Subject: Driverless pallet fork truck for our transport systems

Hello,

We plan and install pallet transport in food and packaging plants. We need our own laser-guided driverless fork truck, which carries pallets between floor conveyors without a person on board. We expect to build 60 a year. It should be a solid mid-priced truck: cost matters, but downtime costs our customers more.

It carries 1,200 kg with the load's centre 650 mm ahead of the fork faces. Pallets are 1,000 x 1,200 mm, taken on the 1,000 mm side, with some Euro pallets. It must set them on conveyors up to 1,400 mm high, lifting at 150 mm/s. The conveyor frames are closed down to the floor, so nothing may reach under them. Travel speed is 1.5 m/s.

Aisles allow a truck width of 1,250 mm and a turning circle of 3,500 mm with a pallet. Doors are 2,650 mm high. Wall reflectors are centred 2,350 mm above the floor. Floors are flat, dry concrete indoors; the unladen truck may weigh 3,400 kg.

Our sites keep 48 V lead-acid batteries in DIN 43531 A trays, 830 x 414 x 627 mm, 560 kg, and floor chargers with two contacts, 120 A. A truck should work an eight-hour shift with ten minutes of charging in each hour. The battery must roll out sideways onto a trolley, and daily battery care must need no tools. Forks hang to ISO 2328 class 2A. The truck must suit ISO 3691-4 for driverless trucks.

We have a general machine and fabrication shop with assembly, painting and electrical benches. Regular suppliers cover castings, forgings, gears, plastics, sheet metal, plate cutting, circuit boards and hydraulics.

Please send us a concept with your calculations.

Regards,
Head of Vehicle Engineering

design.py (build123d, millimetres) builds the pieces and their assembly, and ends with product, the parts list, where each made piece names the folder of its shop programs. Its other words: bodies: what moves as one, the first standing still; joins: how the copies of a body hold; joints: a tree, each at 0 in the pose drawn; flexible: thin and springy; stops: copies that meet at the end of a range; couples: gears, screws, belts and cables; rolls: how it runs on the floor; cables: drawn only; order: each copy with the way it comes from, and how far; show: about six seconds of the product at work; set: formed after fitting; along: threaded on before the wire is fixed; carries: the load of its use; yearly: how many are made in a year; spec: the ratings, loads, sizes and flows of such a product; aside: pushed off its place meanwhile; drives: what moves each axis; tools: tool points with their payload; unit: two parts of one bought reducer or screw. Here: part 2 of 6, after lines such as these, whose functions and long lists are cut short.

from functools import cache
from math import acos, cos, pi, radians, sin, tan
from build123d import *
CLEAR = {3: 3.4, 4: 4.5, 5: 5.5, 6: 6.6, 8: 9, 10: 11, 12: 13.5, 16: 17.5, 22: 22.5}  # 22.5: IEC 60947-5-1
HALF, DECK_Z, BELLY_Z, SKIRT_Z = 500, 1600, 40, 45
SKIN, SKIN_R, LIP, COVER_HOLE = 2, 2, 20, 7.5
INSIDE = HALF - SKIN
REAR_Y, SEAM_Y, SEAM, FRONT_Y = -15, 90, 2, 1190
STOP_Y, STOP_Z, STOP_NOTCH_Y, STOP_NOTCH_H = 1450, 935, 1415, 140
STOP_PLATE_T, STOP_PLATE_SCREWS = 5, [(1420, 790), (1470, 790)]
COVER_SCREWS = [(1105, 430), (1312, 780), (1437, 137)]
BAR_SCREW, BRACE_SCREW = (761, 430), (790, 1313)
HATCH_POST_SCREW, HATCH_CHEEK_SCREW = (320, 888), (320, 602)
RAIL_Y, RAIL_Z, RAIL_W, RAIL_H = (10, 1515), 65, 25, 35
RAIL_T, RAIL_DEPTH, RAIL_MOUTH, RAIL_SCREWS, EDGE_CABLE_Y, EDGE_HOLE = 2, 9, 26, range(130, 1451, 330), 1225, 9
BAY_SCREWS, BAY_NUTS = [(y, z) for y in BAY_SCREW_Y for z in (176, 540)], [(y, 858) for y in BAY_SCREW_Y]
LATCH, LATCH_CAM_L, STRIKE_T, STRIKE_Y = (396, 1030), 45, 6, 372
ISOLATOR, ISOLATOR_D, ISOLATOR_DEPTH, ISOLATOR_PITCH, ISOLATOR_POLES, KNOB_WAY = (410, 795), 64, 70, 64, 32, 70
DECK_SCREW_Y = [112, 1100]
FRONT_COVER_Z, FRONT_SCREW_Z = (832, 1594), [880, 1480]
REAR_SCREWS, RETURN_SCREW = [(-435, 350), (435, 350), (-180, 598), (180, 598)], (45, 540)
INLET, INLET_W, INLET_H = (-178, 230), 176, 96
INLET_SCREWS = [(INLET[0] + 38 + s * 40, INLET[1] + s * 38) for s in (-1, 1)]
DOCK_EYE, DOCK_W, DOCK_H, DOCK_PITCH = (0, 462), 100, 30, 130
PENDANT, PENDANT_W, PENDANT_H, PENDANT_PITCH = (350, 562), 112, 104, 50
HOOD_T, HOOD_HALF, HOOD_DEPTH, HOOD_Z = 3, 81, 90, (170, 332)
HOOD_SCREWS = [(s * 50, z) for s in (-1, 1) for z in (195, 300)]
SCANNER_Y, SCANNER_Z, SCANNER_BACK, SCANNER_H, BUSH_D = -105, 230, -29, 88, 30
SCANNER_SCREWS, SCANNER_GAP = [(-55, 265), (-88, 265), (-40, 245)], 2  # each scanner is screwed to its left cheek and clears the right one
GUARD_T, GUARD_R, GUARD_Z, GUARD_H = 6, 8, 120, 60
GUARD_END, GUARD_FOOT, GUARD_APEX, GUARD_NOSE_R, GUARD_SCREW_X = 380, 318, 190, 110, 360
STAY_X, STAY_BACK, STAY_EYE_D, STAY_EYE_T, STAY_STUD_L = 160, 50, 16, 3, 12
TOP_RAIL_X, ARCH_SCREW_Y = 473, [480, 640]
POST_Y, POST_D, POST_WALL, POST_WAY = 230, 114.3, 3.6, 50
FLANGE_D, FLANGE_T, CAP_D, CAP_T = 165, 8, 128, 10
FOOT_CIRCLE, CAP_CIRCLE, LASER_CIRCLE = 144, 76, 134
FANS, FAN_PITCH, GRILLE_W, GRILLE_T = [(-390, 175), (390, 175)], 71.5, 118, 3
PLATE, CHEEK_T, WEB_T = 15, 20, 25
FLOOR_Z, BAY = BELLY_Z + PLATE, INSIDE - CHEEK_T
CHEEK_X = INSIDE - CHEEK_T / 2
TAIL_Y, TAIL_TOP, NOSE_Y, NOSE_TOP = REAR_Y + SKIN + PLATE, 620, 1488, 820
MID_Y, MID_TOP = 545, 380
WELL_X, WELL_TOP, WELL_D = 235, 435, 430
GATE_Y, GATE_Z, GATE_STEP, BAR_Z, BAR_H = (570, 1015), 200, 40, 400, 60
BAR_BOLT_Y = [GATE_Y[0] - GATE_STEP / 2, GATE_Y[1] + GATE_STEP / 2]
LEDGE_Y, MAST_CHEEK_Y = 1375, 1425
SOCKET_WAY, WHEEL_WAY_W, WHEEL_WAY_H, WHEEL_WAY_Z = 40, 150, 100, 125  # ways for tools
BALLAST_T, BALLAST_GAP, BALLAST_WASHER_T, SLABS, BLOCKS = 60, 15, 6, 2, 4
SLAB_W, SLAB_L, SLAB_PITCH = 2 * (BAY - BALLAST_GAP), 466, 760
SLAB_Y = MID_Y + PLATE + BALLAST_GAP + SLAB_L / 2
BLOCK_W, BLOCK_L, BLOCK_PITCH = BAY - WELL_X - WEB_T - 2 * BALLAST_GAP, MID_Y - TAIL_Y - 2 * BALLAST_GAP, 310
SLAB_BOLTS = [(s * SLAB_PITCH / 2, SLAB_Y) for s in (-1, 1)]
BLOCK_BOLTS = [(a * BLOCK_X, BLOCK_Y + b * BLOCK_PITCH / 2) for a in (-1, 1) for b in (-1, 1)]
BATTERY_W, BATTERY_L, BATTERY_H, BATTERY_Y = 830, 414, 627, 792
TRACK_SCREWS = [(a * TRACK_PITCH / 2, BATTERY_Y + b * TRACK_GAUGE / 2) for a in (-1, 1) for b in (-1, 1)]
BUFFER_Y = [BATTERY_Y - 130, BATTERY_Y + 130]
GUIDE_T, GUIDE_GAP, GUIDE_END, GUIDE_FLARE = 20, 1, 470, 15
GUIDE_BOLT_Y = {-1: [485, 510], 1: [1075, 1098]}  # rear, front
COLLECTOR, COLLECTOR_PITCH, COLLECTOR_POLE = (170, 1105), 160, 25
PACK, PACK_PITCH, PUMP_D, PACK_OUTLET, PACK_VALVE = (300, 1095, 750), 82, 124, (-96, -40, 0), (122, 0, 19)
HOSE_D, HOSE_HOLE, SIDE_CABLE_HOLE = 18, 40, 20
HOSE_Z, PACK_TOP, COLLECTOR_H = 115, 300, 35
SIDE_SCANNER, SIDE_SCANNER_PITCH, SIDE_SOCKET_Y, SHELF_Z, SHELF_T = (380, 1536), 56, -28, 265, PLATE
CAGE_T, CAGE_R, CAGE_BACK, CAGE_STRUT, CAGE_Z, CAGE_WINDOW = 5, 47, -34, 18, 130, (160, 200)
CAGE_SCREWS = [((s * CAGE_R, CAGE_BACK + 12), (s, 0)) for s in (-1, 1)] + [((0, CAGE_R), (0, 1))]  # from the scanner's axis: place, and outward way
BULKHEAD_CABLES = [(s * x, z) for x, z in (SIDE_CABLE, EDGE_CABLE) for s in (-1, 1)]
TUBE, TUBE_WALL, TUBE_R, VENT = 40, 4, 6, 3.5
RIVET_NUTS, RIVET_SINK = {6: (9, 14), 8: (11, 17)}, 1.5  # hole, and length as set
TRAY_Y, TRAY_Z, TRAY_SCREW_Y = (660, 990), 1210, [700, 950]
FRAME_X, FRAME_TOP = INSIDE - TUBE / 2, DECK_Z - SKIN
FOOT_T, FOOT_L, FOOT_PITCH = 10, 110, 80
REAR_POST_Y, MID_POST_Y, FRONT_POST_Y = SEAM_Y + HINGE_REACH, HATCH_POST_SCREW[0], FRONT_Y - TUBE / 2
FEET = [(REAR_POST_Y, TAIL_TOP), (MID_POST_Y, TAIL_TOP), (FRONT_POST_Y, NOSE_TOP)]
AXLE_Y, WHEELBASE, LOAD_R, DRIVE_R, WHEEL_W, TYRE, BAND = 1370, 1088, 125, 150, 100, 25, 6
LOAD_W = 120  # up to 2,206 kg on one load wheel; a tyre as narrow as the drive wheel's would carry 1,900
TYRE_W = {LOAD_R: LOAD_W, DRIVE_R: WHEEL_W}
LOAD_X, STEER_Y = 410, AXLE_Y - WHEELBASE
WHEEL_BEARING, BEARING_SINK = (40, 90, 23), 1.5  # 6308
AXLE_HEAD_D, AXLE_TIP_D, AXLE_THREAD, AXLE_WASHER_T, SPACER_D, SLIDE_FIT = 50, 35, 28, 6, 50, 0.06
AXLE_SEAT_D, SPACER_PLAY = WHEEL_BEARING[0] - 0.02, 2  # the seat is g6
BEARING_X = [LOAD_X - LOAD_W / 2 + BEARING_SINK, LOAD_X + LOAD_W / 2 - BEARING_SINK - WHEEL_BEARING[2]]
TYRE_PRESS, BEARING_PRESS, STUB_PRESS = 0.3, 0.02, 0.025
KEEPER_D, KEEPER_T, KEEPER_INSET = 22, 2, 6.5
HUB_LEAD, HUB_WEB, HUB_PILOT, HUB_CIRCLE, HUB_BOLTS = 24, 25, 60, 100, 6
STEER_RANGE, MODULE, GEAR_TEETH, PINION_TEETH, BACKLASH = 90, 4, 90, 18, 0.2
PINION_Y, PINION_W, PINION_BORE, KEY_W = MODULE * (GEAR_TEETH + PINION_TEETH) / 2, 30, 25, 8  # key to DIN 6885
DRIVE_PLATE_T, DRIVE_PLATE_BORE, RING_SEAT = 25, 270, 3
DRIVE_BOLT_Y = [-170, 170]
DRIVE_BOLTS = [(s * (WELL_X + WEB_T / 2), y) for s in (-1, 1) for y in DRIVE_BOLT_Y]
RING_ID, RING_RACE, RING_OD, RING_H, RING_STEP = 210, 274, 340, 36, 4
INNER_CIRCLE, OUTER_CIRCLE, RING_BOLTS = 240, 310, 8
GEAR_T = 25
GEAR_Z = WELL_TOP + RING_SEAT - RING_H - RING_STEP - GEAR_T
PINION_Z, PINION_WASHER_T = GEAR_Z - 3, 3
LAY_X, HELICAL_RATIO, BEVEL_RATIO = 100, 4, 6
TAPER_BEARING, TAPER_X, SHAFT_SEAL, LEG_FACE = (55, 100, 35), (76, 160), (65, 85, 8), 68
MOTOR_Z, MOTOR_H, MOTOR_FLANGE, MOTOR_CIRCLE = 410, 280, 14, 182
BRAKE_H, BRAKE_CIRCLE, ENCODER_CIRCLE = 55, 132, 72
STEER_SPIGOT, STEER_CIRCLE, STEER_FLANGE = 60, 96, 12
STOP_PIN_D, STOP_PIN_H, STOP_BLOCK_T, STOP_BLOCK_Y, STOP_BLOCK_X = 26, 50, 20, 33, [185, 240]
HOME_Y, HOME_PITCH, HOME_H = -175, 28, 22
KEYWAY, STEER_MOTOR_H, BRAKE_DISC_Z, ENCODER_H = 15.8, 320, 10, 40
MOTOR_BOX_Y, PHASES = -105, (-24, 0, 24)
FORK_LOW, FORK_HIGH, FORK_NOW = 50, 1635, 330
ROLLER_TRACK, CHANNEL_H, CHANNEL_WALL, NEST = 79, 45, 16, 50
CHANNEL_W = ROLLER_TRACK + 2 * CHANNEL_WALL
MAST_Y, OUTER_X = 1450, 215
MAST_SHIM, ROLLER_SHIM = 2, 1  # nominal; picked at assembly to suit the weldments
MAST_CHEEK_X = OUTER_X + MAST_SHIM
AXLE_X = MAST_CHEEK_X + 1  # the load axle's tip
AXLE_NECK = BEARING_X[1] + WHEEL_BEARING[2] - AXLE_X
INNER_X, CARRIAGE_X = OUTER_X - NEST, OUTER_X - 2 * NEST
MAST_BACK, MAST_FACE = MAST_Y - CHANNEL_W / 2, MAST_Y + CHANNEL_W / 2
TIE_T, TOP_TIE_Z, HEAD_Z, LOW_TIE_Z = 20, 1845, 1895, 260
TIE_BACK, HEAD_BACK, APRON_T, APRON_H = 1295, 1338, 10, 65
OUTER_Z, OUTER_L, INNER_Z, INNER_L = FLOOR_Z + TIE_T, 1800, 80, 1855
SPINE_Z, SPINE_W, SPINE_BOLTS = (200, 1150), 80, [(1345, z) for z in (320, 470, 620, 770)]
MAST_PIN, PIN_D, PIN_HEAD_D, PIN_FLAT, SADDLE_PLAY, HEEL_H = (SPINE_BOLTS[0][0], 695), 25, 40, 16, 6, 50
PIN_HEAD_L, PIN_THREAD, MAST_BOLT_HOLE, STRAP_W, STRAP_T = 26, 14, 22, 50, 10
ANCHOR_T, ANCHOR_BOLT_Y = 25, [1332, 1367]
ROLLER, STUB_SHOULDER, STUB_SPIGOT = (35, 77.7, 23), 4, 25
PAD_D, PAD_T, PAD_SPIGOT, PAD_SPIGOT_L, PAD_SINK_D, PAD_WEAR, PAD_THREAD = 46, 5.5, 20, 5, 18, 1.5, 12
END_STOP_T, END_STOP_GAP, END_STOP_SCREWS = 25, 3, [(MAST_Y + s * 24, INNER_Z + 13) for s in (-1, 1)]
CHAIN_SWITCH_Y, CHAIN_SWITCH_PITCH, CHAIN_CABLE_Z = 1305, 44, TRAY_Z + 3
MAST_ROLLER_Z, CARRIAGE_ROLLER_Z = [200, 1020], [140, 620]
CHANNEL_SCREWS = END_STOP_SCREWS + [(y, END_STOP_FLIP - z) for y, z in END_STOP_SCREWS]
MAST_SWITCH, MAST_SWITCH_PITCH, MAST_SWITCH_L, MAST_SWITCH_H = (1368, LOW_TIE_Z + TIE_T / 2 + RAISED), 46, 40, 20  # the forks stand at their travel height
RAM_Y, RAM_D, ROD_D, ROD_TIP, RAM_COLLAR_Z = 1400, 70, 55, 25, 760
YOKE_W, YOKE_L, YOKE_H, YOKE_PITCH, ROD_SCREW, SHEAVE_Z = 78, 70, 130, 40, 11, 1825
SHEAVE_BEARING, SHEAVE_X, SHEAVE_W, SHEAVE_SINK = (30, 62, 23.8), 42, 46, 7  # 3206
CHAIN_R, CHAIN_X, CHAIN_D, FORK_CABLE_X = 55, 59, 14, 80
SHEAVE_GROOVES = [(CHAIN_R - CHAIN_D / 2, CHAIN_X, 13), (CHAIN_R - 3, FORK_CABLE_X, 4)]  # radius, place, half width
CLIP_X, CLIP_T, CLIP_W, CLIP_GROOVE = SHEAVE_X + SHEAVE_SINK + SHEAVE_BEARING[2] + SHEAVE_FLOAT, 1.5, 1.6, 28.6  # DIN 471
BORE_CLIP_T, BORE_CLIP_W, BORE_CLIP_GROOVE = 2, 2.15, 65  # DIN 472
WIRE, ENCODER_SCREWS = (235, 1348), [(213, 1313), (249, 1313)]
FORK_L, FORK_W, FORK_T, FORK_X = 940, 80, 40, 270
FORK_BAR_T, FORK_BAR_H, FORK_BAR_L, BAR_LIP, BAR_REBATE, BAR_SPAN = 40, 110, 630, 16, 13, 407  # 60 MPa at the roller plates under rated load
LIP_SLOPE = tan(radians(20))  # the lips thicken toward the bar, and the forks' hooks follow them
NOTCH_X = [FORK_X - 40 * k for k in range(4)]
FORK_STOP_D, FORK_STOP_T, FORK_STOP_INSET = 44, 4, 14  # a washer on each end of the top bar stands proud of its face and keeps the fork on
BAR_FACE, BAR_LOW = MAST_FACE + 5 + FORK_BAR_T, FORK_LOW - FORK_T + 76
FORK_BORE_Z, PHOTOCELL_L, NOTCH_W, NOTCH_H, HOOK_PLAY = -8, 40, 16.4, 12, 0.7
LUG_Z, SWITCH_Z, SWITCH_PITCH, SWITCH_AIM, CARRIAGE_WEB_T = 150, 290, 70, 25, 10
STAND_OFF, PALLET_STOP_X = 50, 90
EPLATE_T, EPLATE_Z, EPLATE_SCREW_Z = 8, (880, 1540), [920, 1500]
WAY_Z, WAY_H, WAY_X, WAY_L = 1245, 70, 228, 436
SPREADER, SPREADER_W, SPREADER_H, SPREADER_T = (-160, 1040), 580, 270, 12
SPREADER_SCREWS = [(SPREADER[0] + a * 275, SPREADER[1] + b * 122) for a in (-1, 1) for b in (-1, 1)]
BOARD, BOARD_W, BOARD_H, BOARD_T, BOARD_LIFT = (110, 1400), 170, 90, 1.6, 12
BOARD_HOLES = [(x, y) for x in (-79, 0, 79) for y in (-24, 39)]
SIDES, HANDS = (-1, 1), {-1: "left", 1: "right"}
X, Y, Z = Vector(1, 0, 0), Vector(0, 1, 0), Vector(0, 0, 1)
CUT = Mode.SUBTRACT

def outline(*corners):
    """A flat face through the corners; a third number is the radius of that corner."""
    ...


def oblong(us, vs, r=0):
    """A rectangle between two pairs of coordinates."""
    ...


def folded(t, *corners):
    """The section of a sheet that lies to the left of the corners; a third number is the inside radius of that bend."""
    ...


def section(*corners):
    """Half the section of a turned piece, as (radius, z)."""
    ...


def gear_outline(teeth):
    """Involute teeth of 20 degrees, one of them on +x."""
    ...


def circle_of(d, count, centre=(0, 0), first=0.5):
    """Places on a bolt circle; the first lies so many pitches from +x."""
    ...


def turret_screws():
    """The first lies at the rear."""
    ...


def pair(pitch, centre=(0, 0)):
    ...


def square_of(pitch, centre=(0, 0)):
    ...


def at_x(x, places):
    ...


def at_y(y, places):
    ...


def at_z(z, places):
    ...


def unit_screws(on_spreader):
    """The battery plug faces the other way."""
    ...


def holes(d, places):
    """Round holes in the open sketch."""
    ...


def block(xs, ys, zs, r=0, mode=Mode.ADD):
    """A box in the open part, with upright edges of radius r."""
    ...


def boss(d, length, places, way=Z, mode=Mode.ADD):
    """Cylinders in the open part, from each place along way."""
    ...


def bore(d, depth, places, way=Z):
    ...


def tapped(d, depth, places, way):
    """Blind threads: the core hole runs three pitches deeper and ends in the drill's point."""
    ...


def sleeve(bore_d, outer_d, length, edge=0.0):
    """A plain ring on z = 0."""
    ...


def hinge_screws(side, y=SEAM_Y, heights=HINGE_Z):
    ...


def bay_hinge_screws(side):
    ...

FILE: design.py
def make_scanner_hood():
    """A back on y = 0 with two sides and a roof folded toward +y."""
    fold, half, height = 2 * HOOD_T, HOOD_HALF, HOOD_Z[1] - HOOD_Z[0]
    screws = [(REAR_Y - y, z - HOOD_Z[0]) for y, z in SCANNER_SCREWS]
    with BuildPart() as p:
        extrude(folded(HOOD_T, (-half, HOOD_DEPTH), (-half, 0, HOOD_T), (half, 0, HOOD_T), (half, HOOD_DEPTH)), height - fold - 2)
        extrude(Plane.YZ * folded(HOOD_T, (HOOD_DEPTH, height), (0, height, HOOD_T), (0, 0)), half - fold - 2, both=True)
        block((-half, half), (fold + 2, HOOD_DEPTH), (height - HOOD_T, height))
        bore(CLEAR[5], 2 * half, at_x(-half, screws), X)
        bore(CLEAR[6], HOOD_T, [(x, 0, z - HOOD_Z[0]) for x, z in HOOD_SCREWS], Y)
        bore(BUSH_D, HOOD_T, [(0, 0, screws[0][1])], Y)
    return p.part


def guard_screws():
    return pair(2 * GUARD_SCREW_X, (0, GUARD_Z + GUARD_H / 2))


def make_scanner_guard():
    """A slotted vee with a rolled nose; its feet lie on y = 0."""
    with BuildPart() as p:
        plan = folded(GUARD_T, (GUARD_END, 0), (GUARD_FOOT, 0, GUARD_R), (0, -GUARD_APEX, GUARD_NOSE_R), (-GUARD_FOOT, 0, GUARD_R), (-GUARD_END, 0))
        extrude(plan, GUARD_H)
        for s in SIDES:
            arm = Vector(-s * GUARD_FOOT, -GUARD_APEX)
            with BuildSketch(Plane(Vector(s * GUARD_FOOT, 0, GUARD_H / 2) + arm * 0.4, arm.normalized(), arm.cross(Z))):
                SlotOverall(200, 22)
            extrude(amount=GUARD_T + 1, both=True, mode=CUT)
        bore(CLEAR[8], GUARD_T, at_y(0, pair(2 * GUARD_SCREW_X, (0, GUARD_H / 2))), -Y)
    return p.part


def make_guard_tray():
    """Welded under the guard's nose, below the scanner."""
    half, ledge = 95, 9
    edge = -GUARD_APEX - GUARD_T - ledge
    with BuildPart() as p:
        with BuildSketch():
            shoulder = edge + half * GUARD_APEX / GUARD_FOOT
            add(outline((half, -50, 20), (half, shoulder, 30), (0, edge, GUARD_NOSE_R), (-half, shoulder, 30), (-half, -50, 20)))
        extrude(amount=-GUARD_T)
    return p.part


@cache
def make_fan_grille():
    with BuildPart() as p:
        with BuildSketch():
            RectangleRounded(GRILLE_W, GRILLE_W, 10)
            with GridLocations(0, 9, 1, 9):
                SlotOverall(58, 5, mode=CUT)
            holes(CLEAR[4], square_of(FAN_PITCH))
        extrude(amount=GRILLE_T)
    return p.part


def make_inlet_grille():
    with BuildPart() as p:
        with BuildSketch():
            RectangleRounded(INLET_W, INLET_H, 4)
            with GridLocations(9, 0, 17, 1):
                SlotOverall(58, 5, rotation=90, mode=CUT)
            holes(CLEAR[5], [(x - INLET[0], z - INLET[1]) for x, z in INLET_SCREWS])
        extrude(amount=SKIN)
    return p.part


@cache
def make_stop_plate():
    with BuildPart() as p:
        with BuildSketch(Plane.YZ):
            add(oblong((STOP_NOTCH_Y - 20, NOSE_Y), (NOSE_TOP - 50, STOP_Z + 90), 6))
            holes(CLEAR[6], STOP_PLATE_SCREWS)
            holes(CLEAR[22], [(STOP_Y, STOP_Z)])
        extrude(amount=STOP_PLATE_T / 2, both=True)
    return p.part


# Mast and carriage


def upright(length, stubs=()):
    """Mast channel along z, its back on y = 0 and its track open to +y."""
    half = CHANNEL_W / 2  # the rolled section's corner radii are left off
    with BuildPart() as p:
        with BuildSketch():
            add(oblong((-half, half), (0, CHANNEL_H)))
            add(oblong((CHANNEL_WALL - half, half - CHANNEL_WALL), (CHANNEL_WALL, CHANNEL_H)), mode=CUT)
        extrude(amount=length)
        if stubs:
            bore(STUB_SPIGOT, CHANNEL_WALL, [(0, 0, z) for z in stubs], Y)
            bore(CLEAR[10], CHANNEL_WALL, [(y - MAST_Y, 0, z - INNER_Z) for y, z in CHANNEL_SCREWS], Y)
    return p.part


@cache
def make_outer_upright():
    return upright(OUTER_L)


@cache
def make_inner_upright():
    return upright(INNER_L, [z - INNER_Z for z in MAST_ROLLER_Z])


def make_mast_foot():
    with BuildPart() as p:
        with BuildSketch():
            add(oblong((-OUTER_X, OUTER_X), (MAST_BACK - SPINE_W, MAST_FACE)))
            holes(CLEAR[12], [(0, RAM_Y)])
        extrude(amount=TIE_T)
    return p.part


def mast_switch_screws():
    return [(MAST_SWITCH[0], MAST_SWITCH[1] + s * MAST_SWITCH_PITCH / 2) for s in SIDES]


@cache
def make_mast_spine():
    """Its heel bears on the front bulkhead; the left one carries the mast switch."""
    back, (low, high) = MAST_BACK - SPINE_W, SPINE_Z
    with BuildPart() as p:
        with BuildSketch(Plane.YZ):
            add(outline((FRONT_Y, low), (MAST_BACK, low), (MAST_BACK, high), (back, high), (back, low + HEEL_H, 20), (FRONT_Y, low + HEEL_H)))
            holes(16, SPINE_BOLTS)
            holes(PIN_D, [MAST_PIN])
            holes(6, mast_switch_screws())
        extrude(amount=WEB_T / 2, both=True)
        tapped(12, 24, [(0, y, SPINE_Z[1]) for y in ANCHOR_BOLT_Y], -Z)
    return p.part


@cache
def make_mast_shim():
    """Slid in after the mast, by the end that stands above the mast cheek."""
    with BuildPart() as p:
        with BuildSketch(Plane.YZ):
            add(oblong((MAST_BACK - SPINE_W, MAST_BACK), (SPINE_BOLTS[0][1] - 40, NOSE_TOP + 30), 5))
            holes(CLEAR[16], SPINE_BOLTS)
            holes(PIN_HEAD_D + 2, [MAST_PIN])
        extrude(amount=MAST_SHIM / 2, both=True)
    return p.part


def pin_blank():
    """The mast pin as turned, its shoulder on z = 0."""
    shank, head, tip, top = (PIN_D - SLIDE_FIT) / 2, PIN_HEAD_D / 2, -WEB_T, PIN_HEAD_L
    return [(0, tip), (shank - 1, tip), (shank, tip + 1), (shank, 0), (head - 1, 0), (head, 1), (head, top - 1), (head - 1, top), (0, top)]


@cache
def make_mast_pin():
    """Slid into the spine while the crane leans the mast back; it swivels there until its flat, at +y, lies on the saddle. Its thread also draws it out."""
    with BuildPart() as p:
        revolve(section(*pin_blank()), Axis.Z)
        split(bisect_by=Plane.XZ.offset(-PIN_FLAT))
        tapped(8, PIN_THREAD, [(0, 0, PIN_HEAD_L)], -Z)
    return p.part


@cache
def make_mast_strap():
    """Bridges the wide holes under the bolts' heads, and holds the pin in."""
    (y, low), (_, high), half = SPINE_BOLTS[0], SPINE_BOLTS[-1], STRAP_W / 2
    with BuildPart() as p:
        with BuildSketch(Plane.YZ):
            add(oblong((y - half, y + half), (low - half, high + half), 8))
            holes(CLEAR[16], SPINE_BOLTS)
            holes(CLEAR[8], [MAST_PIN])
        extrude(amount=STRAP_T / 2, both=True)
    return p.part


def make_top_tie():
    """Bows round the inner mast; its arm carries the height encoder."""
    inner, window, arm, reach = OUTER_X - CHANNEL_H, HEAD_BACK - 6, WIRE[0] + 30, WIRE[1] + 20
    with BuildPart() as p:
        with BuildSketch():
            add(outline((-OUTER_X, MAST_BACK), (-OUTER_X, TIE_BACK, 45), (arm, TIE_BACK, 8), (arm, reach, 8), (OUTER_X, reach, 10), (OUTER_X, MAST_BACK),
                        (inner, MAST_BACK), (inner, window, 10), (-inner, window, 10), (-inner, MAST_BACK)))
            holes(CLEAR[5], ENCODER_SCREWS)
            holes(CLEAR[10], [WIRE])
        extrude(amount=TIE_T)
    return p.part


def make_tie_apron():
    with BuildPart() as p:
        with BuildSketch(Plane.XZ):
            add(outline((-180, 0), (-180, -APRON_H, 10), (180, -APRON_H, 10), (180, 0)))
        extrude(amount=-APRON_T)
    return p.part


def make_mast_head():
    """Its tongue rests on the yoke; its arm holds the encoder's wire."""
    tongue, arm, reach = YOKE_W / 2, WIRE[0] + 15, WIRE[1] + 15
    with BuildPart() as p:
        with BuildSketch():
            add(outline((-INNER_X, MAST_BACK), (-INNER_X, HEAD_BACK, 20), (arm, HEAD_BACK, 6), (arm, reach, 6), (INNER_X, reach, 10), (INNER_X, MAST_BACK),
                        (tongue, MAST_BACK, 10), (tongue, RAM_Y + YOKE_L / 2, 10), (-tongue, RAM_Y + YOKE_L / 2, 10), (-tongue, MAST_BACK, 10)))
            holes(CLEAR[12], pair(YOKE_PITCH, (0, RAM_Y)))
            holes(6, [WIRE])
        extrude(amount=TIE_T)
    return p.part


def ram_notch(back):
    """Room for the ram in a plate that lies behind it."""
    half = RAM_D / 2 + 5
    return outline((-half, RAM_Y + 40), (-half, back, 25), (half, back, 25), (half, RAM_Y + 40))


def make_low_tie():
    with BuildPart() as p:
        with BuildSketch():
            add(outline((-INNER_X, MAST_BACK), (-INNER_X, HEAD_BACK, 20), (INNER_X, HEAD_BACK, 20), (INNER_X, MAST_BACK)))
            add(ram_notch(RAM_Y - RAM_D / 2 - 5), mode=CUT)
        extrude(amount=TIE_T)
    return p.part


def anchor_bolts():
    return [(s * (OUTER_X - WEB_T / 2), y) for s in SIDES for y in ANCHOR_BOLT_Y]


def chain_switch_screws():
    return [q for centre in pair(2 * CHAIN_X, (0, CHAIN_SWITCH_Y)) for q in pair(CHAIN_SWITCH_PITCH, centre)]


def make_anchor_plate():
    with BuildPart() as p:
        with BuildSketch():
            add(oblong((-OUTER_X - 8, OUTER_X + 8), (TIE_BACK - 10, MAST_BACK - 8), 8))
            add(ram_notch(RAM_Y - RAM_D / 2 - 1), mode=CUT)
            holes(CLEAR[12], anchor_bolts())
            holes(5, chain_switch_screws())
            holes(CLEAR[16], pair(2 * CHAIN_X, (0, RAM_Y - CHAIN_R)))
        extrude(amount=ANCHOR_T)
    return p.part


@cache
def make_roller_stub():
    spigot, seat, end = STUB_SPIGOT / 2 - 0.1, (ROLLER[0] + STUB_PRESS) / 2, STUB_SHOULDER + ROLLER[2]
    with BuildPart() as p:
        revolve(section((0, -14), (spigot - 1, -14), (spigot, -13), (spigot, 0), (22, 0), (22, STUB_SHOULDER), (seat, STUB_SHOULDER),
                        (seat, end - 1), (seat - 1, end), (0, end)), Axis.Z)
        bore(PAD_SPIGOT, PAD_SPIGOT_L, [(0, 0, end)], -Z)
        tapped(8, PAD_THREAD, [(0, 0, end - PAD_SPIGOT_L)], -Z)
    return p.part


@cache
def make_thrust_pad():
    """Clamps the roller's inner ring at z = 0, and takes side loads to the channel's greased web: 2 MPa with the load 100 off centre."""
    hole, spigot, rim, sink, seat = CLEAR[8] / 2, PAD_SPIGOT / 2 - 0.2, PAD_D / 2, PAD_SINK_D / 2, PAD_T - PAD_WEAR
    with BuildPart() as p:
        revolve(section((hole, -PAD_SPIGOT_L), (spigot - 0.5, -PAD_SPIGOT_L), (spigot, 0.5 - PAD_SPIGOT_L), (spigot, 0), (rim, 0), (rim, PAD_T - 1), (rim - 1, PAD_T),
                        (sink + 0.5, PAD_T), (sink, PAD_T - 0.5), (sink, seat), (hole, seat - sink + hole)), Axis.Z)
    return p.part


@cache
def make_carriage_stop():
    """Closes the inner channel just beyond each end of the carriage's travel; if the forks hang up, the inner mast hangs on the upper pair."""
    half = ROLLER_TRACK / 2 - 2
    with BuildPart() as p:
        with BuildSketch(Plane.YZ):
            add(oblong((MAST_Y - half, MAST_Y + half), (INNER_Z, INNER_Z + 30), 3))
            holes(ROLLER[1] + 2 * END_STOP_GAP, [(MAST_Y, CARRIAGE_ROLLER_Z[0])])
            holes(10, END_STOP_SCREWS)
        extrude(amount=END_STOP_T / 2, both=True)
    return p.part


def make_yoke():
    """Its top lies on z = 0."""
    with BuildPart() as p:
        block((-YOKE_W / 2, YOKE_W / 2), (-YOKE_L / 2, YOKE_L / 2), (-YOKE_H, 0))
        bore(SHEAVE_BEARING[0], YOKE_W, [(-YOKE_W / 2, 0, SHEAVE_Z - HEAD_Z)], X)
        bore(ROD_TIP, 22, [(0, 0, -YOKE_H)])
        mouths = p.edges().filter_by(GeomType.CIRCLE)
        chamfer([mouths.sort_by(Axis.X)[-1], mouths.sort_by(Axis.Z)[0]], 0.5)
        tapped(12, 24, at_z(0, pair(YOKE_PITCH)), -Z)
        bore(8, YOKE_L / 2, [(0, 0, ROD_SCREW - YOKE_H)], Y)
    return p.part


def make_sheave_pin():
    with BuildPart() as p:
        Cylinder(SHEAVE_BEARING[0] / 2 - 0.01, 2 * (CLIP_X + 7))
        chamfer(p.edges().filter_by(GeomType.CIRCLE), 1)
        for s in SIDES:
            revolve(Plane.XZ * oblong((CLIP_GROOVE / 2, 16), (s * CLIP_X, s * (CLIP_X + CLIP_W))), Axis.Z, mode=CUT)
    return p.part


@cache
def make_sheave_spacer():
    return sleeve(SHEAVE_BEARING[0] + 0.5, 38, SHEAVE_X + SHEAVE_SINK - YOKE_W / 2)


@cache
def make_sheave():
    """A flanged tread for the leaf chain, and a groove beside it for the fork cable. The bearing lies between a shoulder and a circlip."""
    rim, seat, floor = CHAIN_R + 3, (SHEAVE_BEARING[1] - BEARING_PRESS) / 2, SHEAVE_SINK + SHEAVE_BEARING[2]
    with BuildPart() as p:
        revolve(section((seat + 1, 0), (rim - 0.5, 0), (rim, 0.5), (rim, SHEAVE_W - 0.5), (rim - 0.5, SHEAVE_W), (seat - 3, SHEAVE_W),
                        (seat - 3, floor), (seat, floor), (seat, 1)), Axis.Z)
        for r, x, half in SHEAVE_GROOVES:
            revolve(Plane.XZ * oblong((r, rim + 1), (x - SHEAVE_X - half, x - SHEAVE_X + half)), Axis.Z, mode=CUT)
        revolve(Plane.XZ * oblong((seat - 1, BORE_CLIP_GROOVE / 2), (SHEAVE_SINK - BORE_CLIP_W, SHEAVE_SINK)), Axis.Z, mode=CUT)
    return p.part


@cache
def make_roller_plate():
    with BuildPart() as p:
        with BuildSketch(Plane.YZ):
            back, front, low, high = MAST_Y - 38, BAR_FACE - FORK_BAR_T, BAR_LOW + BAR_REBATE, CARRIAGE_ROLLER_Z[1] + 40
            add(outline((back, low, 15), (front, low), (front, high, 15), (back, high, 15)))
            holes(STUB_SPIGOT, [(MAST_Y, z) for z in CARRIAGE_ROLLER_Z])
        extrude(amount=TIE_T / 2, both=True)
    return p.part


@cache
def make_fork_bar():
    """ISO 2328 class 2 bar: its front face lies on z = 0 and its lip on y = 0."""
    half = FORK_BAR_L / 2
    with BuildPart() as p:
        block((-half, half), (-FORK_BAR_H, 0), (0, FORK_BAR_T))
        rebate = outline((0, BAR_LIP), (0, FORK_BAR_T), (-BAR_REBATE, FORK_BAR_T), (-BAR_REBATE, BAR_LIP + BAR_REBATE * LIP_SLOPE))
        extrude(Plane.YZ * rebate, half, both=True, mode=CUT)
        with BuildSketch():
            with Locations(*[(s * x, -NOTCH_H / 2) for s in SIDES for x in NOTCH_X]):
                Rectangle(NOTCH_W, NOTCH_H)
        extrude(amount=FORK_BAR_T, mode=CUT)
        for s in SIDES:
            tapped(12, 24, [(s * half, -FORK_BAR_H / 2, FORK_STOP_INSET)], X * -s)
    return p.part


def make_chain_lug():
    half = CARRIAGE_X - TIE_T
    with BuildPart() as p:
        with BuildSketch():
            add(oblong((-half, half), (RAM_Y + 28, BAR_FACE - FORK_BAR_T)))
            holes(RAM_D + 16, [(0, RAM_Y)])
            holes(CLEAR[16], pair(2 * CHAIN_X, (0, RAM_Y + CHAIN_R)))
        extrude(amount=TIE_T)
    return p.part


def make_carriage_web():
    with BuildPart() as p:
        with BuildSketch(Plane.XZ):
            add(oblong((-60, 60), (BAR_LOW + FORK_BAR_H, BAR_LOW + BAR_SPAN - FORK_BAR_H)))
            holes(5, pair(SWITCH_PITCH, (0, SWITCH_Z)))
        extrude(amount=CARRIAGE_WEB_T)
    return p.part


@cache
def make_pallet_stop():
    """Stands on edge before both fork bars, and reaches below the blades' tops; the fork cables pass behind it."""
    face, low, high = BAR_FACE + FORK_T + STAND_OFF, FORK_LOW - FORK_T / 2, BAR_LOW + BAR_SPAN - 20
    with BuildPart() as p:
        with BuildSketch(Plane.YZ):
            add(outline((BAR_FACE, BAR_LOW + 20), (face - 30, low, 10), (face, low, 10), (face, high, 40), (BAR_FACE, high)))
            add(oblong((BAR_FACE - 30, BAR_FACE + 30), (BAR_LOW + FORK_BAR_H, BAR_LOW + BAR_SPAN - FORK_BAR_H), 15), mode=CUT)
        extrude(amount=PLATE / 2, both=True)
    return p.part


# Chassis and ballast


def make_floor():
    ledge = MAST_CHEEK_X + WEB_T + 15
    with BuildPart() as p:
        with BuildSketch():
            side = [(BAY, TAIL_Y), (BAY, FRONT_Y + 15), (ledge, FRONT_Y + 15, 20), (ledge, LEDGE_Y, 10)]
            add(outline(*side, *[(-x, *rest) for x, *rest in side[::-1]]))
            holes(WELL_D, [(0, STEER_Y)])
            holes(12, SLAB_BOLTS + BLOCK_BOLTS)
            holes(CLEAR[8], pair(COLLECTOR_PITCH, COLLECTOR))
            with Locations(COLLECTOR):
                SlotOverall(100, 50, mode=CUT)
        extrude(amount=PLATE)
    return p.part


@cache
def make_cheek():
    """Side wall, with the gate through which the battery comes out."""
    a, b = GATE_Y
    with BuildPart() as p:
        with BuildSketch(Plane.YZ):
            add(outline((TAIL_Y, BELLY_Z), (NOSE_Y, BELLY_Z, 10), (NOSE_Y, NOSE_TOP, 10), (b + GATE_STEP, NOSE_TOP, 10), (b + GATE_STEP, BAR_Z), (b, BAR_Z),
                        (b, GATE_Z, 15), (a, GATE_Z, 15), (a, BAR_Z), (a - GATE_STEP, BAR_Z), (a - GATE_STEP, TAIL_TOP, 10), (TAIL_Y, TAIL_TOP)))
            holes(AXLE_HEAD_D, [(AXLE_Y, LOAD_R)])
            holes(60, [(215, TAIL_TOP - 70), (1270, NOSE_TOP - 100)])  # lifting points
            holes(6, [*COVER_SCREWS, *STOP_PLATE_SCREWS, RETURN_SCREW, HATCH_CHEEK_SCREW, *BAY_SCREWS])
            holes(5, [(y, RAIL_Z) for y in RAIL_SCREWS])
            holes(EDGE_HOLE, [(EDGE_CABLE_Y, RAIL_Z)])
            holes(SOCKET_WAY, [*SPINE_BOLTS, MAST_PIN])
        extrude(amount=CHEEK_T / 2, both=True)
        tapped(8, 18, [(0, y + s * FOOT_PITCH / 2, z) for y, z in FEET for s in SIDES], -Z)
        tapped(10, 24, [(0, y, z) for ys, z in ((BAR_BOLT_Y, BAR_Z), (GUIDE_BOLT_Y[-1], TAIL_TOP), (GUIDE_BOLT_Y[1], NOSE_TOP)) for y in ys], -Z)
    return p.part


@cache
def make_scanner_shelf():
    """Reaches from the cheek over the load wheel; the side scanner hangs under its nose, and the cage wraps round it."""
    x, y = SIDE_SCANNER
    with BuildPart() as p:
        with BuildSketch():
            add(outline((BAY, NOSE_Y - 90), (BAY, NOSE_Y), (x + CAGE_R, NOSE_Y, 10), (x + CAGE_R, y), (x - CAGE_R, y), (x - CAGE_R, NOSE_Y - 40, 20)))
            with Locations(SIDE_SCANNER):
                Circle(CAGE_R)
            holes(CLEAR[5], pair(SIDE_SCANNER_PITCH, SIDE_SCANNER))
            holes(SIDE_CABLE_HOLE, [(x, y + SIDE_SOCKET_Y)])
        extrude(amount=SHELF_T / 2, both=True)
        for (u, v), way in CAGE_SCREWS:
            tapped(6, 14, [(x + u, y + v, 0)], -Vector(way))
    return p.part


@cache
def make_scanner_cage():
    """Guards the side scanner in front, at both sides and to 30 below it; the two struts beside the window lie behind its view."""
    half = CAGE_R + CAGE_T
    with BuildPart() as p:
        with BuildSketch(Plane.XY.offset(CAGE_Z)):
            for r, mode in ((half, Mode.ADD), (CAGE_R, CUT)):
                SlotCenterPoint((0, CAGE_BACK), (0, 0), 2 * r, mode=mode)
            add(oblong((-half, half), (4 * CAGE_BACK, CAGE_BACK)), mode=CUT)
        extrude(amount=SHELF_Z + SHELF_T + 3 - CAGE_Z)
        extrude(Plane.YZ * oblong((CAGE_BACK + CAGE_STRUT, 2 * half), CAGE_WINDOW, 4), half, both=True, mode=CUT)
        for spot, way in CAGE_SCREWS:
            bore(COVER_HOLE, 2 * CAGE_T, [Vector(*spot, SHELF_Z + SHELF_T / 2) + Vector(way) * CAGE_T], -Vector(way))
    return p.part


def make_rear_plate():
    with BuildPart() as p:
        with BuildSketch(Plane.XZ):
            add(oblong((-CHEEK_X, CHEEK_X), (BELLY_Z, TAIL_TOP)))
            with Locations((INLET[0] + 18, INLET[1])):
                RectangleRounded(116, 52, 10, mode=CUT)
            with Locations(DOCK_EYE):
                RectangleRounded(DOCK_W + 4, DOCK_H + 4, 6, mode=CUT)
            with Locations((0, WHEEL_WAY_Z)):  # at full lock the wheel's screws face this window; the wheel drops out of the jacked truck
                RectangleRounded(WHEEL_WAY_W, WHEEL_WAY_H, 20, mode=CUT)
            holes(BUSH_D, [(0, SCANNER_SCREWS[0][1]), PENDANT])
            holes(8, guard_screws())
            holes(6, REAR_SCREWS + HOOD_SCREWS)
            holes(5, INLET_SCREWS + pair(DOCK_PITCH, DOCK_EYE) + pair(PENDANT_PITCH, PENDANT))
        extrude(amount=PLATE)
    return p.part


def make_mid_bulkhead():
    with BuildPart() as p:
        with BuildSketch(Plane.XZ):
            add(oblong((-BAY, BAY), (FLOOR_Z, MID_TOP)))
        extrude(amount=PLATE)
    return p.part


def make_front_bulkhead():
    with BuildPart() as p:
        with BuildSketch(Plane.XZ):
            add(oblong((-BAY, BAY), (FLOOR_Z, NOSE_TOP)))
            holes(HOSE_HOLE, [(0, HOSE_Z)])
            holes(SIDE_CABLE_HOLE, BULKHEAD_CABLES)
            holes(CLEAR[10], pair(PACK_PITCH, (PACK[0], PACK[2])))
        extrude(amount=PLATE)
    return p.part


@cache
def make_well_web():
    with BuildPart() as p:
        with BuildSketch(Plane.YZ):
            add(oblong((TAIL_Y, MID_Y), (FLOOR_Z, WELL_TOP)))
        extrude(amount=WEB_T / 2, both=True)
        tapped(12, 28, [(0, STEER_Y + y, WELL_TOP) for y in DRIVE_BOLT_Y], -Z)
    return p.part


@cache
def make_mast_cheek():
    """The front edge of its window is the saddle of the mast's pin."""
    (y, z), room = MAST_PIN, PIN_HEAD_D / 2 + SADDLE_PLAY
    with BuildPart() as p:
        with BuildSketch(Plane.YZ):
            add(outline((FRONT_Y, FLOOR_Z), (MAST_CHEEK_Y, FLOOR_Z, 15), (MAST_CHEEK_Y, NOSE_TOP, 15), (FRONT_Y, NOSE_TOP)))
            holes(AXLE_TIP_D, [(AXLE_Y, LOAD_R)])
            holes(MAST_BOLT_HOLE, SPINE_BOLTS)
            add(oblong((y - room, y + PIN_FLAT), (z - room, z + room), 8), mode=CUT)
        extrude(amount=WEB_T / 2, both=True)
    return p.part


@cache
def make_ballast_slab():
    with BuildPart() as p:
        with BuildSketch():
            RectangleRounded(SLAB_W, SLAB_L, 20)
            holes(CLEAR[12], pair(SLAB_PITCH))
        extrude(amount=BALLAST_T)
        tapped(8, 18, [(x, y - SLAB_Y, BALLAST_T) for x, y in TRACK_SCREWS], -Z)
    return p.part


@cache
def make_ballast_block():
    with BuildPart() as p:
        with BuildSketch():
            RectangleRounded(BLOCK_W, BLOCK_L, 20)
            holes(CLEAR[12], [(0, s * BLOCK_PITCH / 2) for s in SIDES])
        extrude(amount=BALLAST_T)
    return p.part


@cache
def make_battery_bar():
    with BuildPart() as p:
        with BuildSketch(Plane.YZ):
            add(oblong((GATE_Y[0] - GATE_STEP + 2, GATE_Y[1] + GATE_STEP - 2), (BAR_Z, BAR_Z + BAR_H)))
            holes(6, [BAR_SCREW])
            holes(8, [(y, BAR_Z + BAR_H / 2) for y in BUFFER_Y])
        extrude(amount=CHEEK_T / 2, both=True)
        bore(CLEAR[10], BAR_H, [(0, y, BAR_Z) for y in BAR_BOLT_Y])
    return p.part

def battery_guide(way, width):
    """Lies across the cheeks, behind (-1) or ahead of (1) the battery, and keeps it from tipping; its ends lead the battery in."""
    face, gate = BATTERY_Y + way * (BATTERY_L / 2 + GUIDE_GAP), GATE_Y[way > 0] + way * GATE_STEP
    ear = GUIDE_BOLT_Y[way][way > 0] + way * 15
    end = [(BATTERY_W / 2, face), (GUIDE_END, face + way * GUIDE_FLARE, 5), (GUIDE_END, gate, 10), (INSIDE - 1, gate, 5), (INSIDE - 1, ear, 5),
           (GUIDE_END - 15, ear, 10), (BATTERY_W / 2, face + way * width, 20)]
    with BuildPart() as p:
        with BuildSketch():
            add(outline(*end, *[(-x, *rest) for x, *rest in end[::-1]]))
            holes(CLEAR[10], [(s * CHEEK_X, y) for s in SIDES for y in GUIDE_BOLT_Y[way]])
            if way > 0:
                holes(PUMP_D + 8, [PACK[:2]])
        extrude(amount=GUIDE_T)
    return p.part


def make_rear_guide():
    return battery_guide(-1, 40)


def make_front_guide():
    return battery_guide(1, 70)


# Upper frame and electrical plate


def frame_tube(length, nuts):
    """Square tube along z, with seats for rivet nuts (thread, outward way of the wall, place along the tube)."""
    with BuildPart() as p:
        with BuildSketch():
            RectangleRounded(TUBE, TUBE, TUBE_R)
            RectangleRounded(TUBE - 2 * TUBE_WALL, TUBE - 2 * TUBE_WALL, TUBE_R - TUBE_WALL, mode=CUT)
        extrude(amount=length)
        bore(VENT, TUBE_WALL, [(0, TUBE / 2, length / 2)], -Y)
        for d, way, along in nuts:
            r = RIVET_NUTS[d][0] / 2
            with Locations(Plane(way * (TUBE / 2) + Z * along, z_dir=way)):
                CounterSinkHole(r, r + RIVET_SINK, TUBE_WALL + 1, 90)
    return p.part


def frame_post(base, nuts):
    start = base + FOOT_T
    return frame_tube(FRAME_TOP - TUBE - start, [(6, way, z - start) for way, z in nuts])


@cache
def make_rear_post():
    return frame_post(TAIL_TOP, [(X, z) for _, z in hinge_screws(1)])


@cache
def make_mid_post():
    return frame_post(TAIL_TOP, [(X * s, HATCH_POST_SCREW[1]) for s in SIDES] + [(-Y, z) for z in EPLATE_SCREW_Z])


@cache
def make_front_post():
    return frame_post(NOSE_TOP, [(Y, z) for z in FRONT_SCREW_Z] + [(X, z) for _, z in bay_hinge_screws(1)])


@cache
def make_top_rail():
    start = REAR_POST_Y - TUBE / 2
    return frame_tube(FRONT_Y - start, [(6, -Y, y - start) for y in DECK_SCREW_Y] + [(8, -Y, y - start) for y in ARCH_SCREW_Y])


@cache
def make_side_brace():
    start = MID_POST_Y + TUBE / 2
    return frame_tube(FRONT_Y - TUBE - start, [(6, X * s, y - start) for s in SIDES for y in (BRACE_SCREW[0], *TRAY_SCREW_Y)])


@cache
def make_cross_tube():
    half = TOP_RAIL_X - TUBE / 2
    return frame_tube(2 * half, [(6, Y, half + STAY_X)])


def make_front_tube():
    """Level with the side braces, so that the deck drains the battery's gas forward."""
    return frame_tube(2 * FRAME_X - TUBE, [])


def tray_screws():
    return [(y, BRACE_SCREW[1]) for y in TRAY_SCREW_Y]


def make_cable_tray():
    """Carries the cables over the battery; they are tied down through its slots."""
    half, floor, top = FRAME_X - TUBE / 2, TRAY_Z - SKIN, BRACE_SCREW[1] + 14
    with BuildPart() as p:
        extrude(Plane.XZ.offset(-TRAY_Y[0]) * folded(SKIN, (-half, top), (-half, floor, SKIN_R), (half, floor, SKIN_R), (half, top)), TRAY_Y[1] - TRAY_Y[0], dir=Y)
        with BuildSketch(Plane.XY.offset(floor)):
            with Locations(*[(0, y) for y in TRAY_SCREW_Y]), GridLocations(25, 0, 33, 1):
                SlotOverall(14, 5, rotation=90)
        extrude(amount=SKIN, mode=CUT)
        bore(COVER_HOLE, 2 * half, at_x(-half, tray_screws()), X)
    return p.part


@cache
def make_frame_foot():
    with BuildPart() as p:
        with BuildSketch():
            RectangleRounded(TUBE, FOOT_L, 4)
            holes(CLEAR[8], [(CHEEK_X - FRAME_X, s * FOOT_PITCH / 2) for s in SIDES])
        extrude(amount=FOOT_T)
    return p.part


def make_post_plate():
    with BuildPart() as p:
        with BuildSketch():
            add(oblong((-90, 90), (REAR_POST_Y + TUBE / 2 - POST_Y, MID_POST_Y - TUBE / 2 - POST_Y)))
            holes(POST_WAY, [(0, 0)])
            holes(6, circle_of(FOOT_CIRCLE, 4))
        extrude(amount=-CAP_T)
    return p.part


def make_isolator_plate():
    """Stands on the right mid post. Its upper arm is the battery door's strike: the door's lip shuts on it, and the latch turns behind it."""
    (y, z), post, top = ISOLATOR, MID_POST_Y + TUBE / 2, LATCH[1] + 50
    with BuildPart() as p:
        with BuildSketch(Plane.YZ):
            add(outline((post, z - 55), (y + 55, z - 55, 8), (y + 55, z + 55, 8), (STRIKE_Y, z + 55, 8), (STRIKE_Y, top, 8), (post, top)))
            holes(ISOLATOR_D + 2, [ISOLATOR])
            holes(5, square_of(ISOLATOR_PITCH, ISOLATOR))
        extrude(amount=-STRIKE_T)
    return p.part


def make_electrical_plate():
    with BuildPart() as p:
        with BuildSketch(Plane.XZ):
            add(oblong((4 - INSIDE, INSIDE - 4), EPLATE_Z, 6))
            with Locations(*pair(2 * WAY_X, (0, WAY_Z))):
                RectangleRounded(WAY_L, WAY_H, 10, mode=CUT)
            holes(CLEAR[6], [(s * FRAME_X, z) for s in SIDES for z in EPLATE_SCREW_Z])
            holes(5, SPREADER_SCREWS + unit_screws(False))
            holes(3, [(BOARD[0] + x, BOARD[1] + z) for x, z in BOARD_HOLES])
        extrude(amount=-EPLATE_T)
    return p.part


def make_heat_spreader():
    with BuildPart() as p:
        with BuildSketch():
            RectangleRounded(SPREADER_W, SPREADER_H, 6)
            with Locations((-SPREADER[0], -SPREADER[1])):
                holes(CLEAR[5], SPREADER_SCREWS)
                holes(5, unit_screws(True))
        extrude(amount=SPREADER_T)
    return p.part


def make_output_board():
    with BuildPart() as p:
        with BuildSketch():
            Rectangle(BOARD_W, BOARD_H)
            holes(3.2, BOARD_HOLES)
        extrude(amount=BOARD_T)
    return p.part


# Wheels


def tyre_seat(r):
    """The rim of a hub, with a lead that guides the band on."""
    rim, lead = r - TYRE + TYRE_PRESS / 2, r - TYRE - 0.25
    return [(lead - 1, 0), (lead, 1), (lead, HUB_LEAD - 2), (rim, HUB_LEAD), (rim, TYRE_W[r] - 1), (rim - 1, TYRE_W[r])]


def keeper_screws(r):
    """On each face three washers overlap the band's edge."""
    return circle_of(2 * (r - TYRE - KEEPER_INSET), 3)


def keeper_threads(r):
    for z, way in ((0, Z), (TYRE_W[r], -Z)):
        tapped(6, 14, at_z(z, keeper_screws(r)), way)


@cache
def make_load_hub():
    """The close middle bore keeps the bearing spacer in line for the axle."""
    seat, floor = (WHEEL_BEARING[1] - BEARING_PRESS) / 2, BEARING_SINK + WHEEL_BEARING[2]
    half = [(seat + 1, 0), (seat, 1), (seat, floor), (seat - 4, floor), (seat - 4, floor + 2), ((SPACER_D + SPACER_PLAY) / 2, floor + 2)]
    with BuildPart() as p:
        revolve(section(*tyre_seat(LOAD_R), *[(r, LOAD_W - z) for r, z in half], *half[::-1]), Axis.Z)
        keeper_threads(LOAD_R)
    return p.part


@cache
def make_load_axle():
    """From its tip at z = 0 to its head; the end screw draws head, bearings and spacers against the mast cheek."""
    tip, seat, head = (AXLE_TIP_D - SLIDE_FIT) / 2, AXLE_SEAT_D / 2, (AXLE_HEAD_D - SLIDE_FIT) / 2
    step, neck, end = WEB_T, AXLE_NECK, INSIDE - 1 - AXLE_X
    with BuildPart() as p:
        revolve(section((0, 0), (tip - 1, 0), (tip, 1), (tip, step), (seat - 1, step), (seat, step + 1), (seat, neck), (head - 0.5, neck),
                        (head, neck + 0.5), (head, end - 1), (head - 1, end), (0, end)), Axis.Z)
        tapped(12, AXLE_THREAD, [(0, 0, 0)], Z)
    return p.part


@cache
def make_bearing_spacer():
    return sleeve(WHEEL_BEARING[0] + 1, SPACER_D, BEARING_X[1] - BEARING_X[0] - WHEEL_BEARING[2])


@cache
def make_axle_spacer():
    return sleeve(WHEEL_BEARING[0] + 1, SPACER_D, BEARING_X[0] - MAST_CHEEK_X - WEB_T)


@cache
def make_axle_washer():
    return sleeve(CLEAR[12], 46, AXLE_WASHER_T)


def make_drive_hub():
    """A dished wheel centre; the face on the gearbox flange lies on z = 0."""
    rim, pilot = DRIVE_R - TYRE, HUB_PILOT / 2
    with BuildPart() as p:
        revolve(section((pilot + 1, 0), *tyre_seat(DRIVE_R), (rim - 18, WHEEL_W), (rim - 45, HUB_WEB), (pilot, HUB_WEB), (pilot, 1)), Axis.Z)
        keeper_threads(DRIVE_R)
        bore(CLEAR[12], HUB_WEB, at_z(0, circle_of(HUB_CIRCLE, HUB_BOLTS)))
    return p.part


# Steering


def stop_block_screws():
    return [(s * x, STOP_BLOCK_Y) for s in SIDES for x in STOP_BLOCK_X]


def make_drive_plate():
    half = WELL_X + WEB_T + 10
    with BuildPart() as p:
        with BuildSketch():
            add(oblong((-half, half), (-215, PINION_Y + 67), 15))
            holes(DRIVE_PLATE_BORE, [(0, 0)])
            holes(STEER_SPIGOT, [(0, PINION_Y)])
            holes(CLEAR[12], DRIVE_BOLTS)
            holes(CLEAR[10], circle_of(OUTER_CIRCLE, RING_BOLTS))
            holes(10, stop_block_screws())
            holes(6, circle_of(STEER_CIRCLE, 4, (0, PINION_Y)))
            holes(5, pair(HOME_PITCH, (0, HOME_Y)))
        extrude(amount=DRIVE_PLATE_T)
        bore(RING_OD, RING_SEAT, [(0, 0, 0)])
        chamfer(p.edges().group_by(Axis.Z)[0].filter_by(GeomType.CIRCLE).filter_by(lambda e: e.radius > 25), 0.5)
    return p.part


def make_steering_gear():
    with BuildPart() as p:
        extrude(gear_outline(GEAR_TEETH), GEAR_T)
        bore(RING_ID, GEAR_T, [(0, 0, 0)])
        chamfer(p.edges().group_by(Axis.Z)[0].sort_by(SortBy.LENGTH)[-1], 0.5)
        bore(CLEAR[10], GEAR_T, at_z(0, turret_screws()))
    return p.part


def make_steering_pinion():
    with BuildPart() as p:
        extrude(gear_outline(PINION_TEETH), PINION_W)
        bore(PINION_BORE, PINION_W, [(0, 0, 0)])
        chamfer(p.edges().group_by(Axis.Z)[-1].sort_by(SortBy.LENGTH)[-1], 0.5)
        block((0, KEYWAY), (-KEY_W / 2, KEY_W / 2), (0, PINION_W), mode=CUT)
    return p.part


def make_pinion_washer():
    return sleeve(CLEAR[8], 34, PINION_WASHER_T)


def make_stop_pin():
    """Clamped on the inner slewing ring by one of that ring's screws; it meets a block 2 degrees past each end of the range."""
    return sleeve(CLEAR[10], STOP_PIN_D, STOP_PIN_H)


@cache
def make_stop_block():
    with BuildPart() as p:
        with BuildSketch():
            add(oblong((INNER_CIRCLE / 2 - 12, STOP_BLOCK_X[1] + 17), (-15, 15), 4))
            holes(CLEAR[10], [(x, 0) for x in STOP_BLOCK_X])
        extrude(amount=STOP_BLOCK_T)
    return p.part


# Bought drive train. The parts of the gear leg stand on the steering axis, with z from the floor.


def make_slewing_inner():
    race, ball = RING_RACE / 2, (RING_H + RING_STEP) / 2
    with BuildPart() as p:
        revolve(section((RING_ID / 2, 0), (race, 0), (race, ball - 6), (race + 6, ball), (race, ball + 6), (race, RING_H), (RING_ID / 2, RING_H)), Axis.Z)
        bore(CLEAR[10], RING_H, at_z(0, turret_screws()))
    return p.part


def make_slewing_outer():
    race, ball = RING_RACE / 2 + 0.05, (RING_H - RING_STEP) / 2
    rim = (RING_OD - SLIDE_FIT) / 2
    with BuildPart() as p:
        revolve(section((race, 0), (rim, 0), (rim, RING_H - 1), (rim - 1, RING_H), (race, RING_H), (race, ball + 6), (race + 6, ball), (race, ball - 6)), Axis.Z)
        bore(10, RING_H, at_z(0, circle_of(OUTER_CIRCLE, RING_BOLTS)))
    return p.part


def make_gear_leg():
    (near, far), cup, wide, seal = TAPER_X, TAPER_BEARING[1] / 2, TAPER_BEARING[2], SHAFT_SEAL[1] / 2
    with BuildPart() as p:
        boss(210, 97, [(LEG_FACE, 0, DRIVE_R)], X)
        boss(2 * cup + 24, wide + 10, [(far, 0, DRIVE_R)], X)
        fillet(p.edges().filter_by(GeomType.CIRCLE), 10)
        block((LEG_FACE, 145), (-55, 55), (DRIVE_R + 45, 312), 20)
        with BuildSketch(Plane.XY.offset(310)):
            SlotCenterPoint((LAY_X / 2, 0), (LAY_X, 0), 130)
            with Locations((LAY_X, 0)):
                Circle(92)
        extrude(amount=44)
        boss(266, 25, [(0, 0, GEAR_Z)], -Z)
        boss(RING_ID - SLIDE_FIT, MOTOR_Z - GEAR_Z, [(0, 0, GEAR_Z)])
        chamfer(p.edges().sort_by(Axis.Z)[-1], 1)
        for d, x, low, high in ((46, 0, 318, 346), (166, LAY_X, 318, 346), (36.1, 0, 346, MOTOR_Z), (30.1, LAY_X, 240, 318), (130, 0, MOTOR_Z - 4, MOTOR_Z)):
            bore(d, high - low, [(x, 0, low)])
        oil_room = section((0, LEG_FACE), (seal, LEG_FACE), (seal, near), (cup, near), (cup, near + wide), (cup - 5, near + wide), (cup - 5, 114), (cup + 7, 114),
                           (cup + 7, 82), (96, 82), (96, 136), (cup - 5, 136), (cup - 5, far), (cup, far), (cup, far + wide + 2), (0, far + wide + 2))
        axle = Plane((0, 0, DRIVE_R), z_dir=X)
        revolve(axle * oil_room, Axis(axle.origin, X), mode=CUT)
        bore(10, 23, at_z(GEAR_Z, turret_screws()), -Z)
        bore(8, 20, at_z(MOTOR_Z, circle_of(MOTOR_CIRCLE, 4)), -Z)
    return p.part


def flatted(d):
    """The section of a shaft with a driving flat."""
    return Face(Wire.make_circle(d / 2)) - oblong((d / 2 - 2.5, d), (-d, d))


def make_input_pinion():
    with BuildPart() as p:
        revolve(section((0, 318.1), (20, 318.1), (20, 345.9), (18, 345.9), (18, MOTOR_Z - 6), (0, MOTOR_Z - 6)), Axis.Z)
        extrude(Pos(0, 0, MOTOR_Z - 42) * flatted(19), 36, mode=CUT)
    return p.part


def make_layshaft():
    with BuildPart() as p:
        revolve(section((0, 210), (10, 210), (15, 240), (15, 318.1), (79.9, 318.1), (79.9, 345.9), (0, 345.9)), Axis.Z)
    return p.part


def make_wheel_shaft():
    """Along z, from the wheel's middle: pilot, flange, journals and crown wheel."""
    pilot, face = (HUB_PILOT - SLIDE_FIT) / 2, WHEEL_W / 2
    (near, far), cone, wide, land = TAPER_X, TAPER_BEARING[0] / 2, TAPER_BEARING[2], SHAFT_SEAL[0] / 2
    with BuildPart() as p:
        revolve(section((0, 32), (pilot - 1, 32), (pilot, 33), (pilot, face), (65, face), (65, 66), (land, 66, 2), (land, near), (cone, near),
                        (cone, near + wide), (land, near + wide), (land, 116), (59, 116), (60, 110.2), (90, 115.2), (90, 132), (land, 132), (land, far),
                        (cone, far), (cone, far + wide), (0, far + wide)), Axis.Z)
        bore(12, 16, at_z(face, circle_of(HUB_CIRCLE, HUB_BOLTS)))
    return p.part


def make_traction_stator():
    with BuildPart() as p:
        with BuildSketch():
            Circle(80)
            with PolarLocations(80, 24):
                Rectangle(12, 8, mode=CUT)
        extrude(amount=MOTOR_H)
        boss(200, MOTOR_FLANGE, [(0, 0, 0)])
        boss(160, 25, [(0, 0, MOTOR_H)], -Z)
        boss(130 - SLIDE_FIT, 3.5, [(0, 0, 0)], -Z)
        block((-40, 40), (MOTOR_BOX_Y - 20, -65), (MOTOR_H - 90, MOTOR_H - 20), 6)
        boss(18, 20, [(x, MOTOR_BOX_Y, MOTOR_H - 20) for x in PHASES])
        bore(91, 200, [(0, 0, 40)])
        bore(25.1, MOTOR_H + 4, [(0, 0, -4)])
        bore(CLEAR[8], MOTOR_FLANGE, at_z(0, circle_of(MOTOR_CIRCLE, 4)))
        bore(6, 14, at_z(MOTOR_H, circle_of(BRAKE_CIRCLE, 3)), -Z)
    return p.part


def make_traction_rotor():
    with BuildPart() as p:
        boss(25, MOTOR_H + 6, [(0, 0, -6)])
        boss(90, 199.8, [(0, 0, 40.1)])
        extrude(Pos(0, 0, -40) * flatted(19), MOTOR_H + 65)
        boss(12, BRAKE_H + 25, [(0, 0, MOTOR_H)])
    return p.part
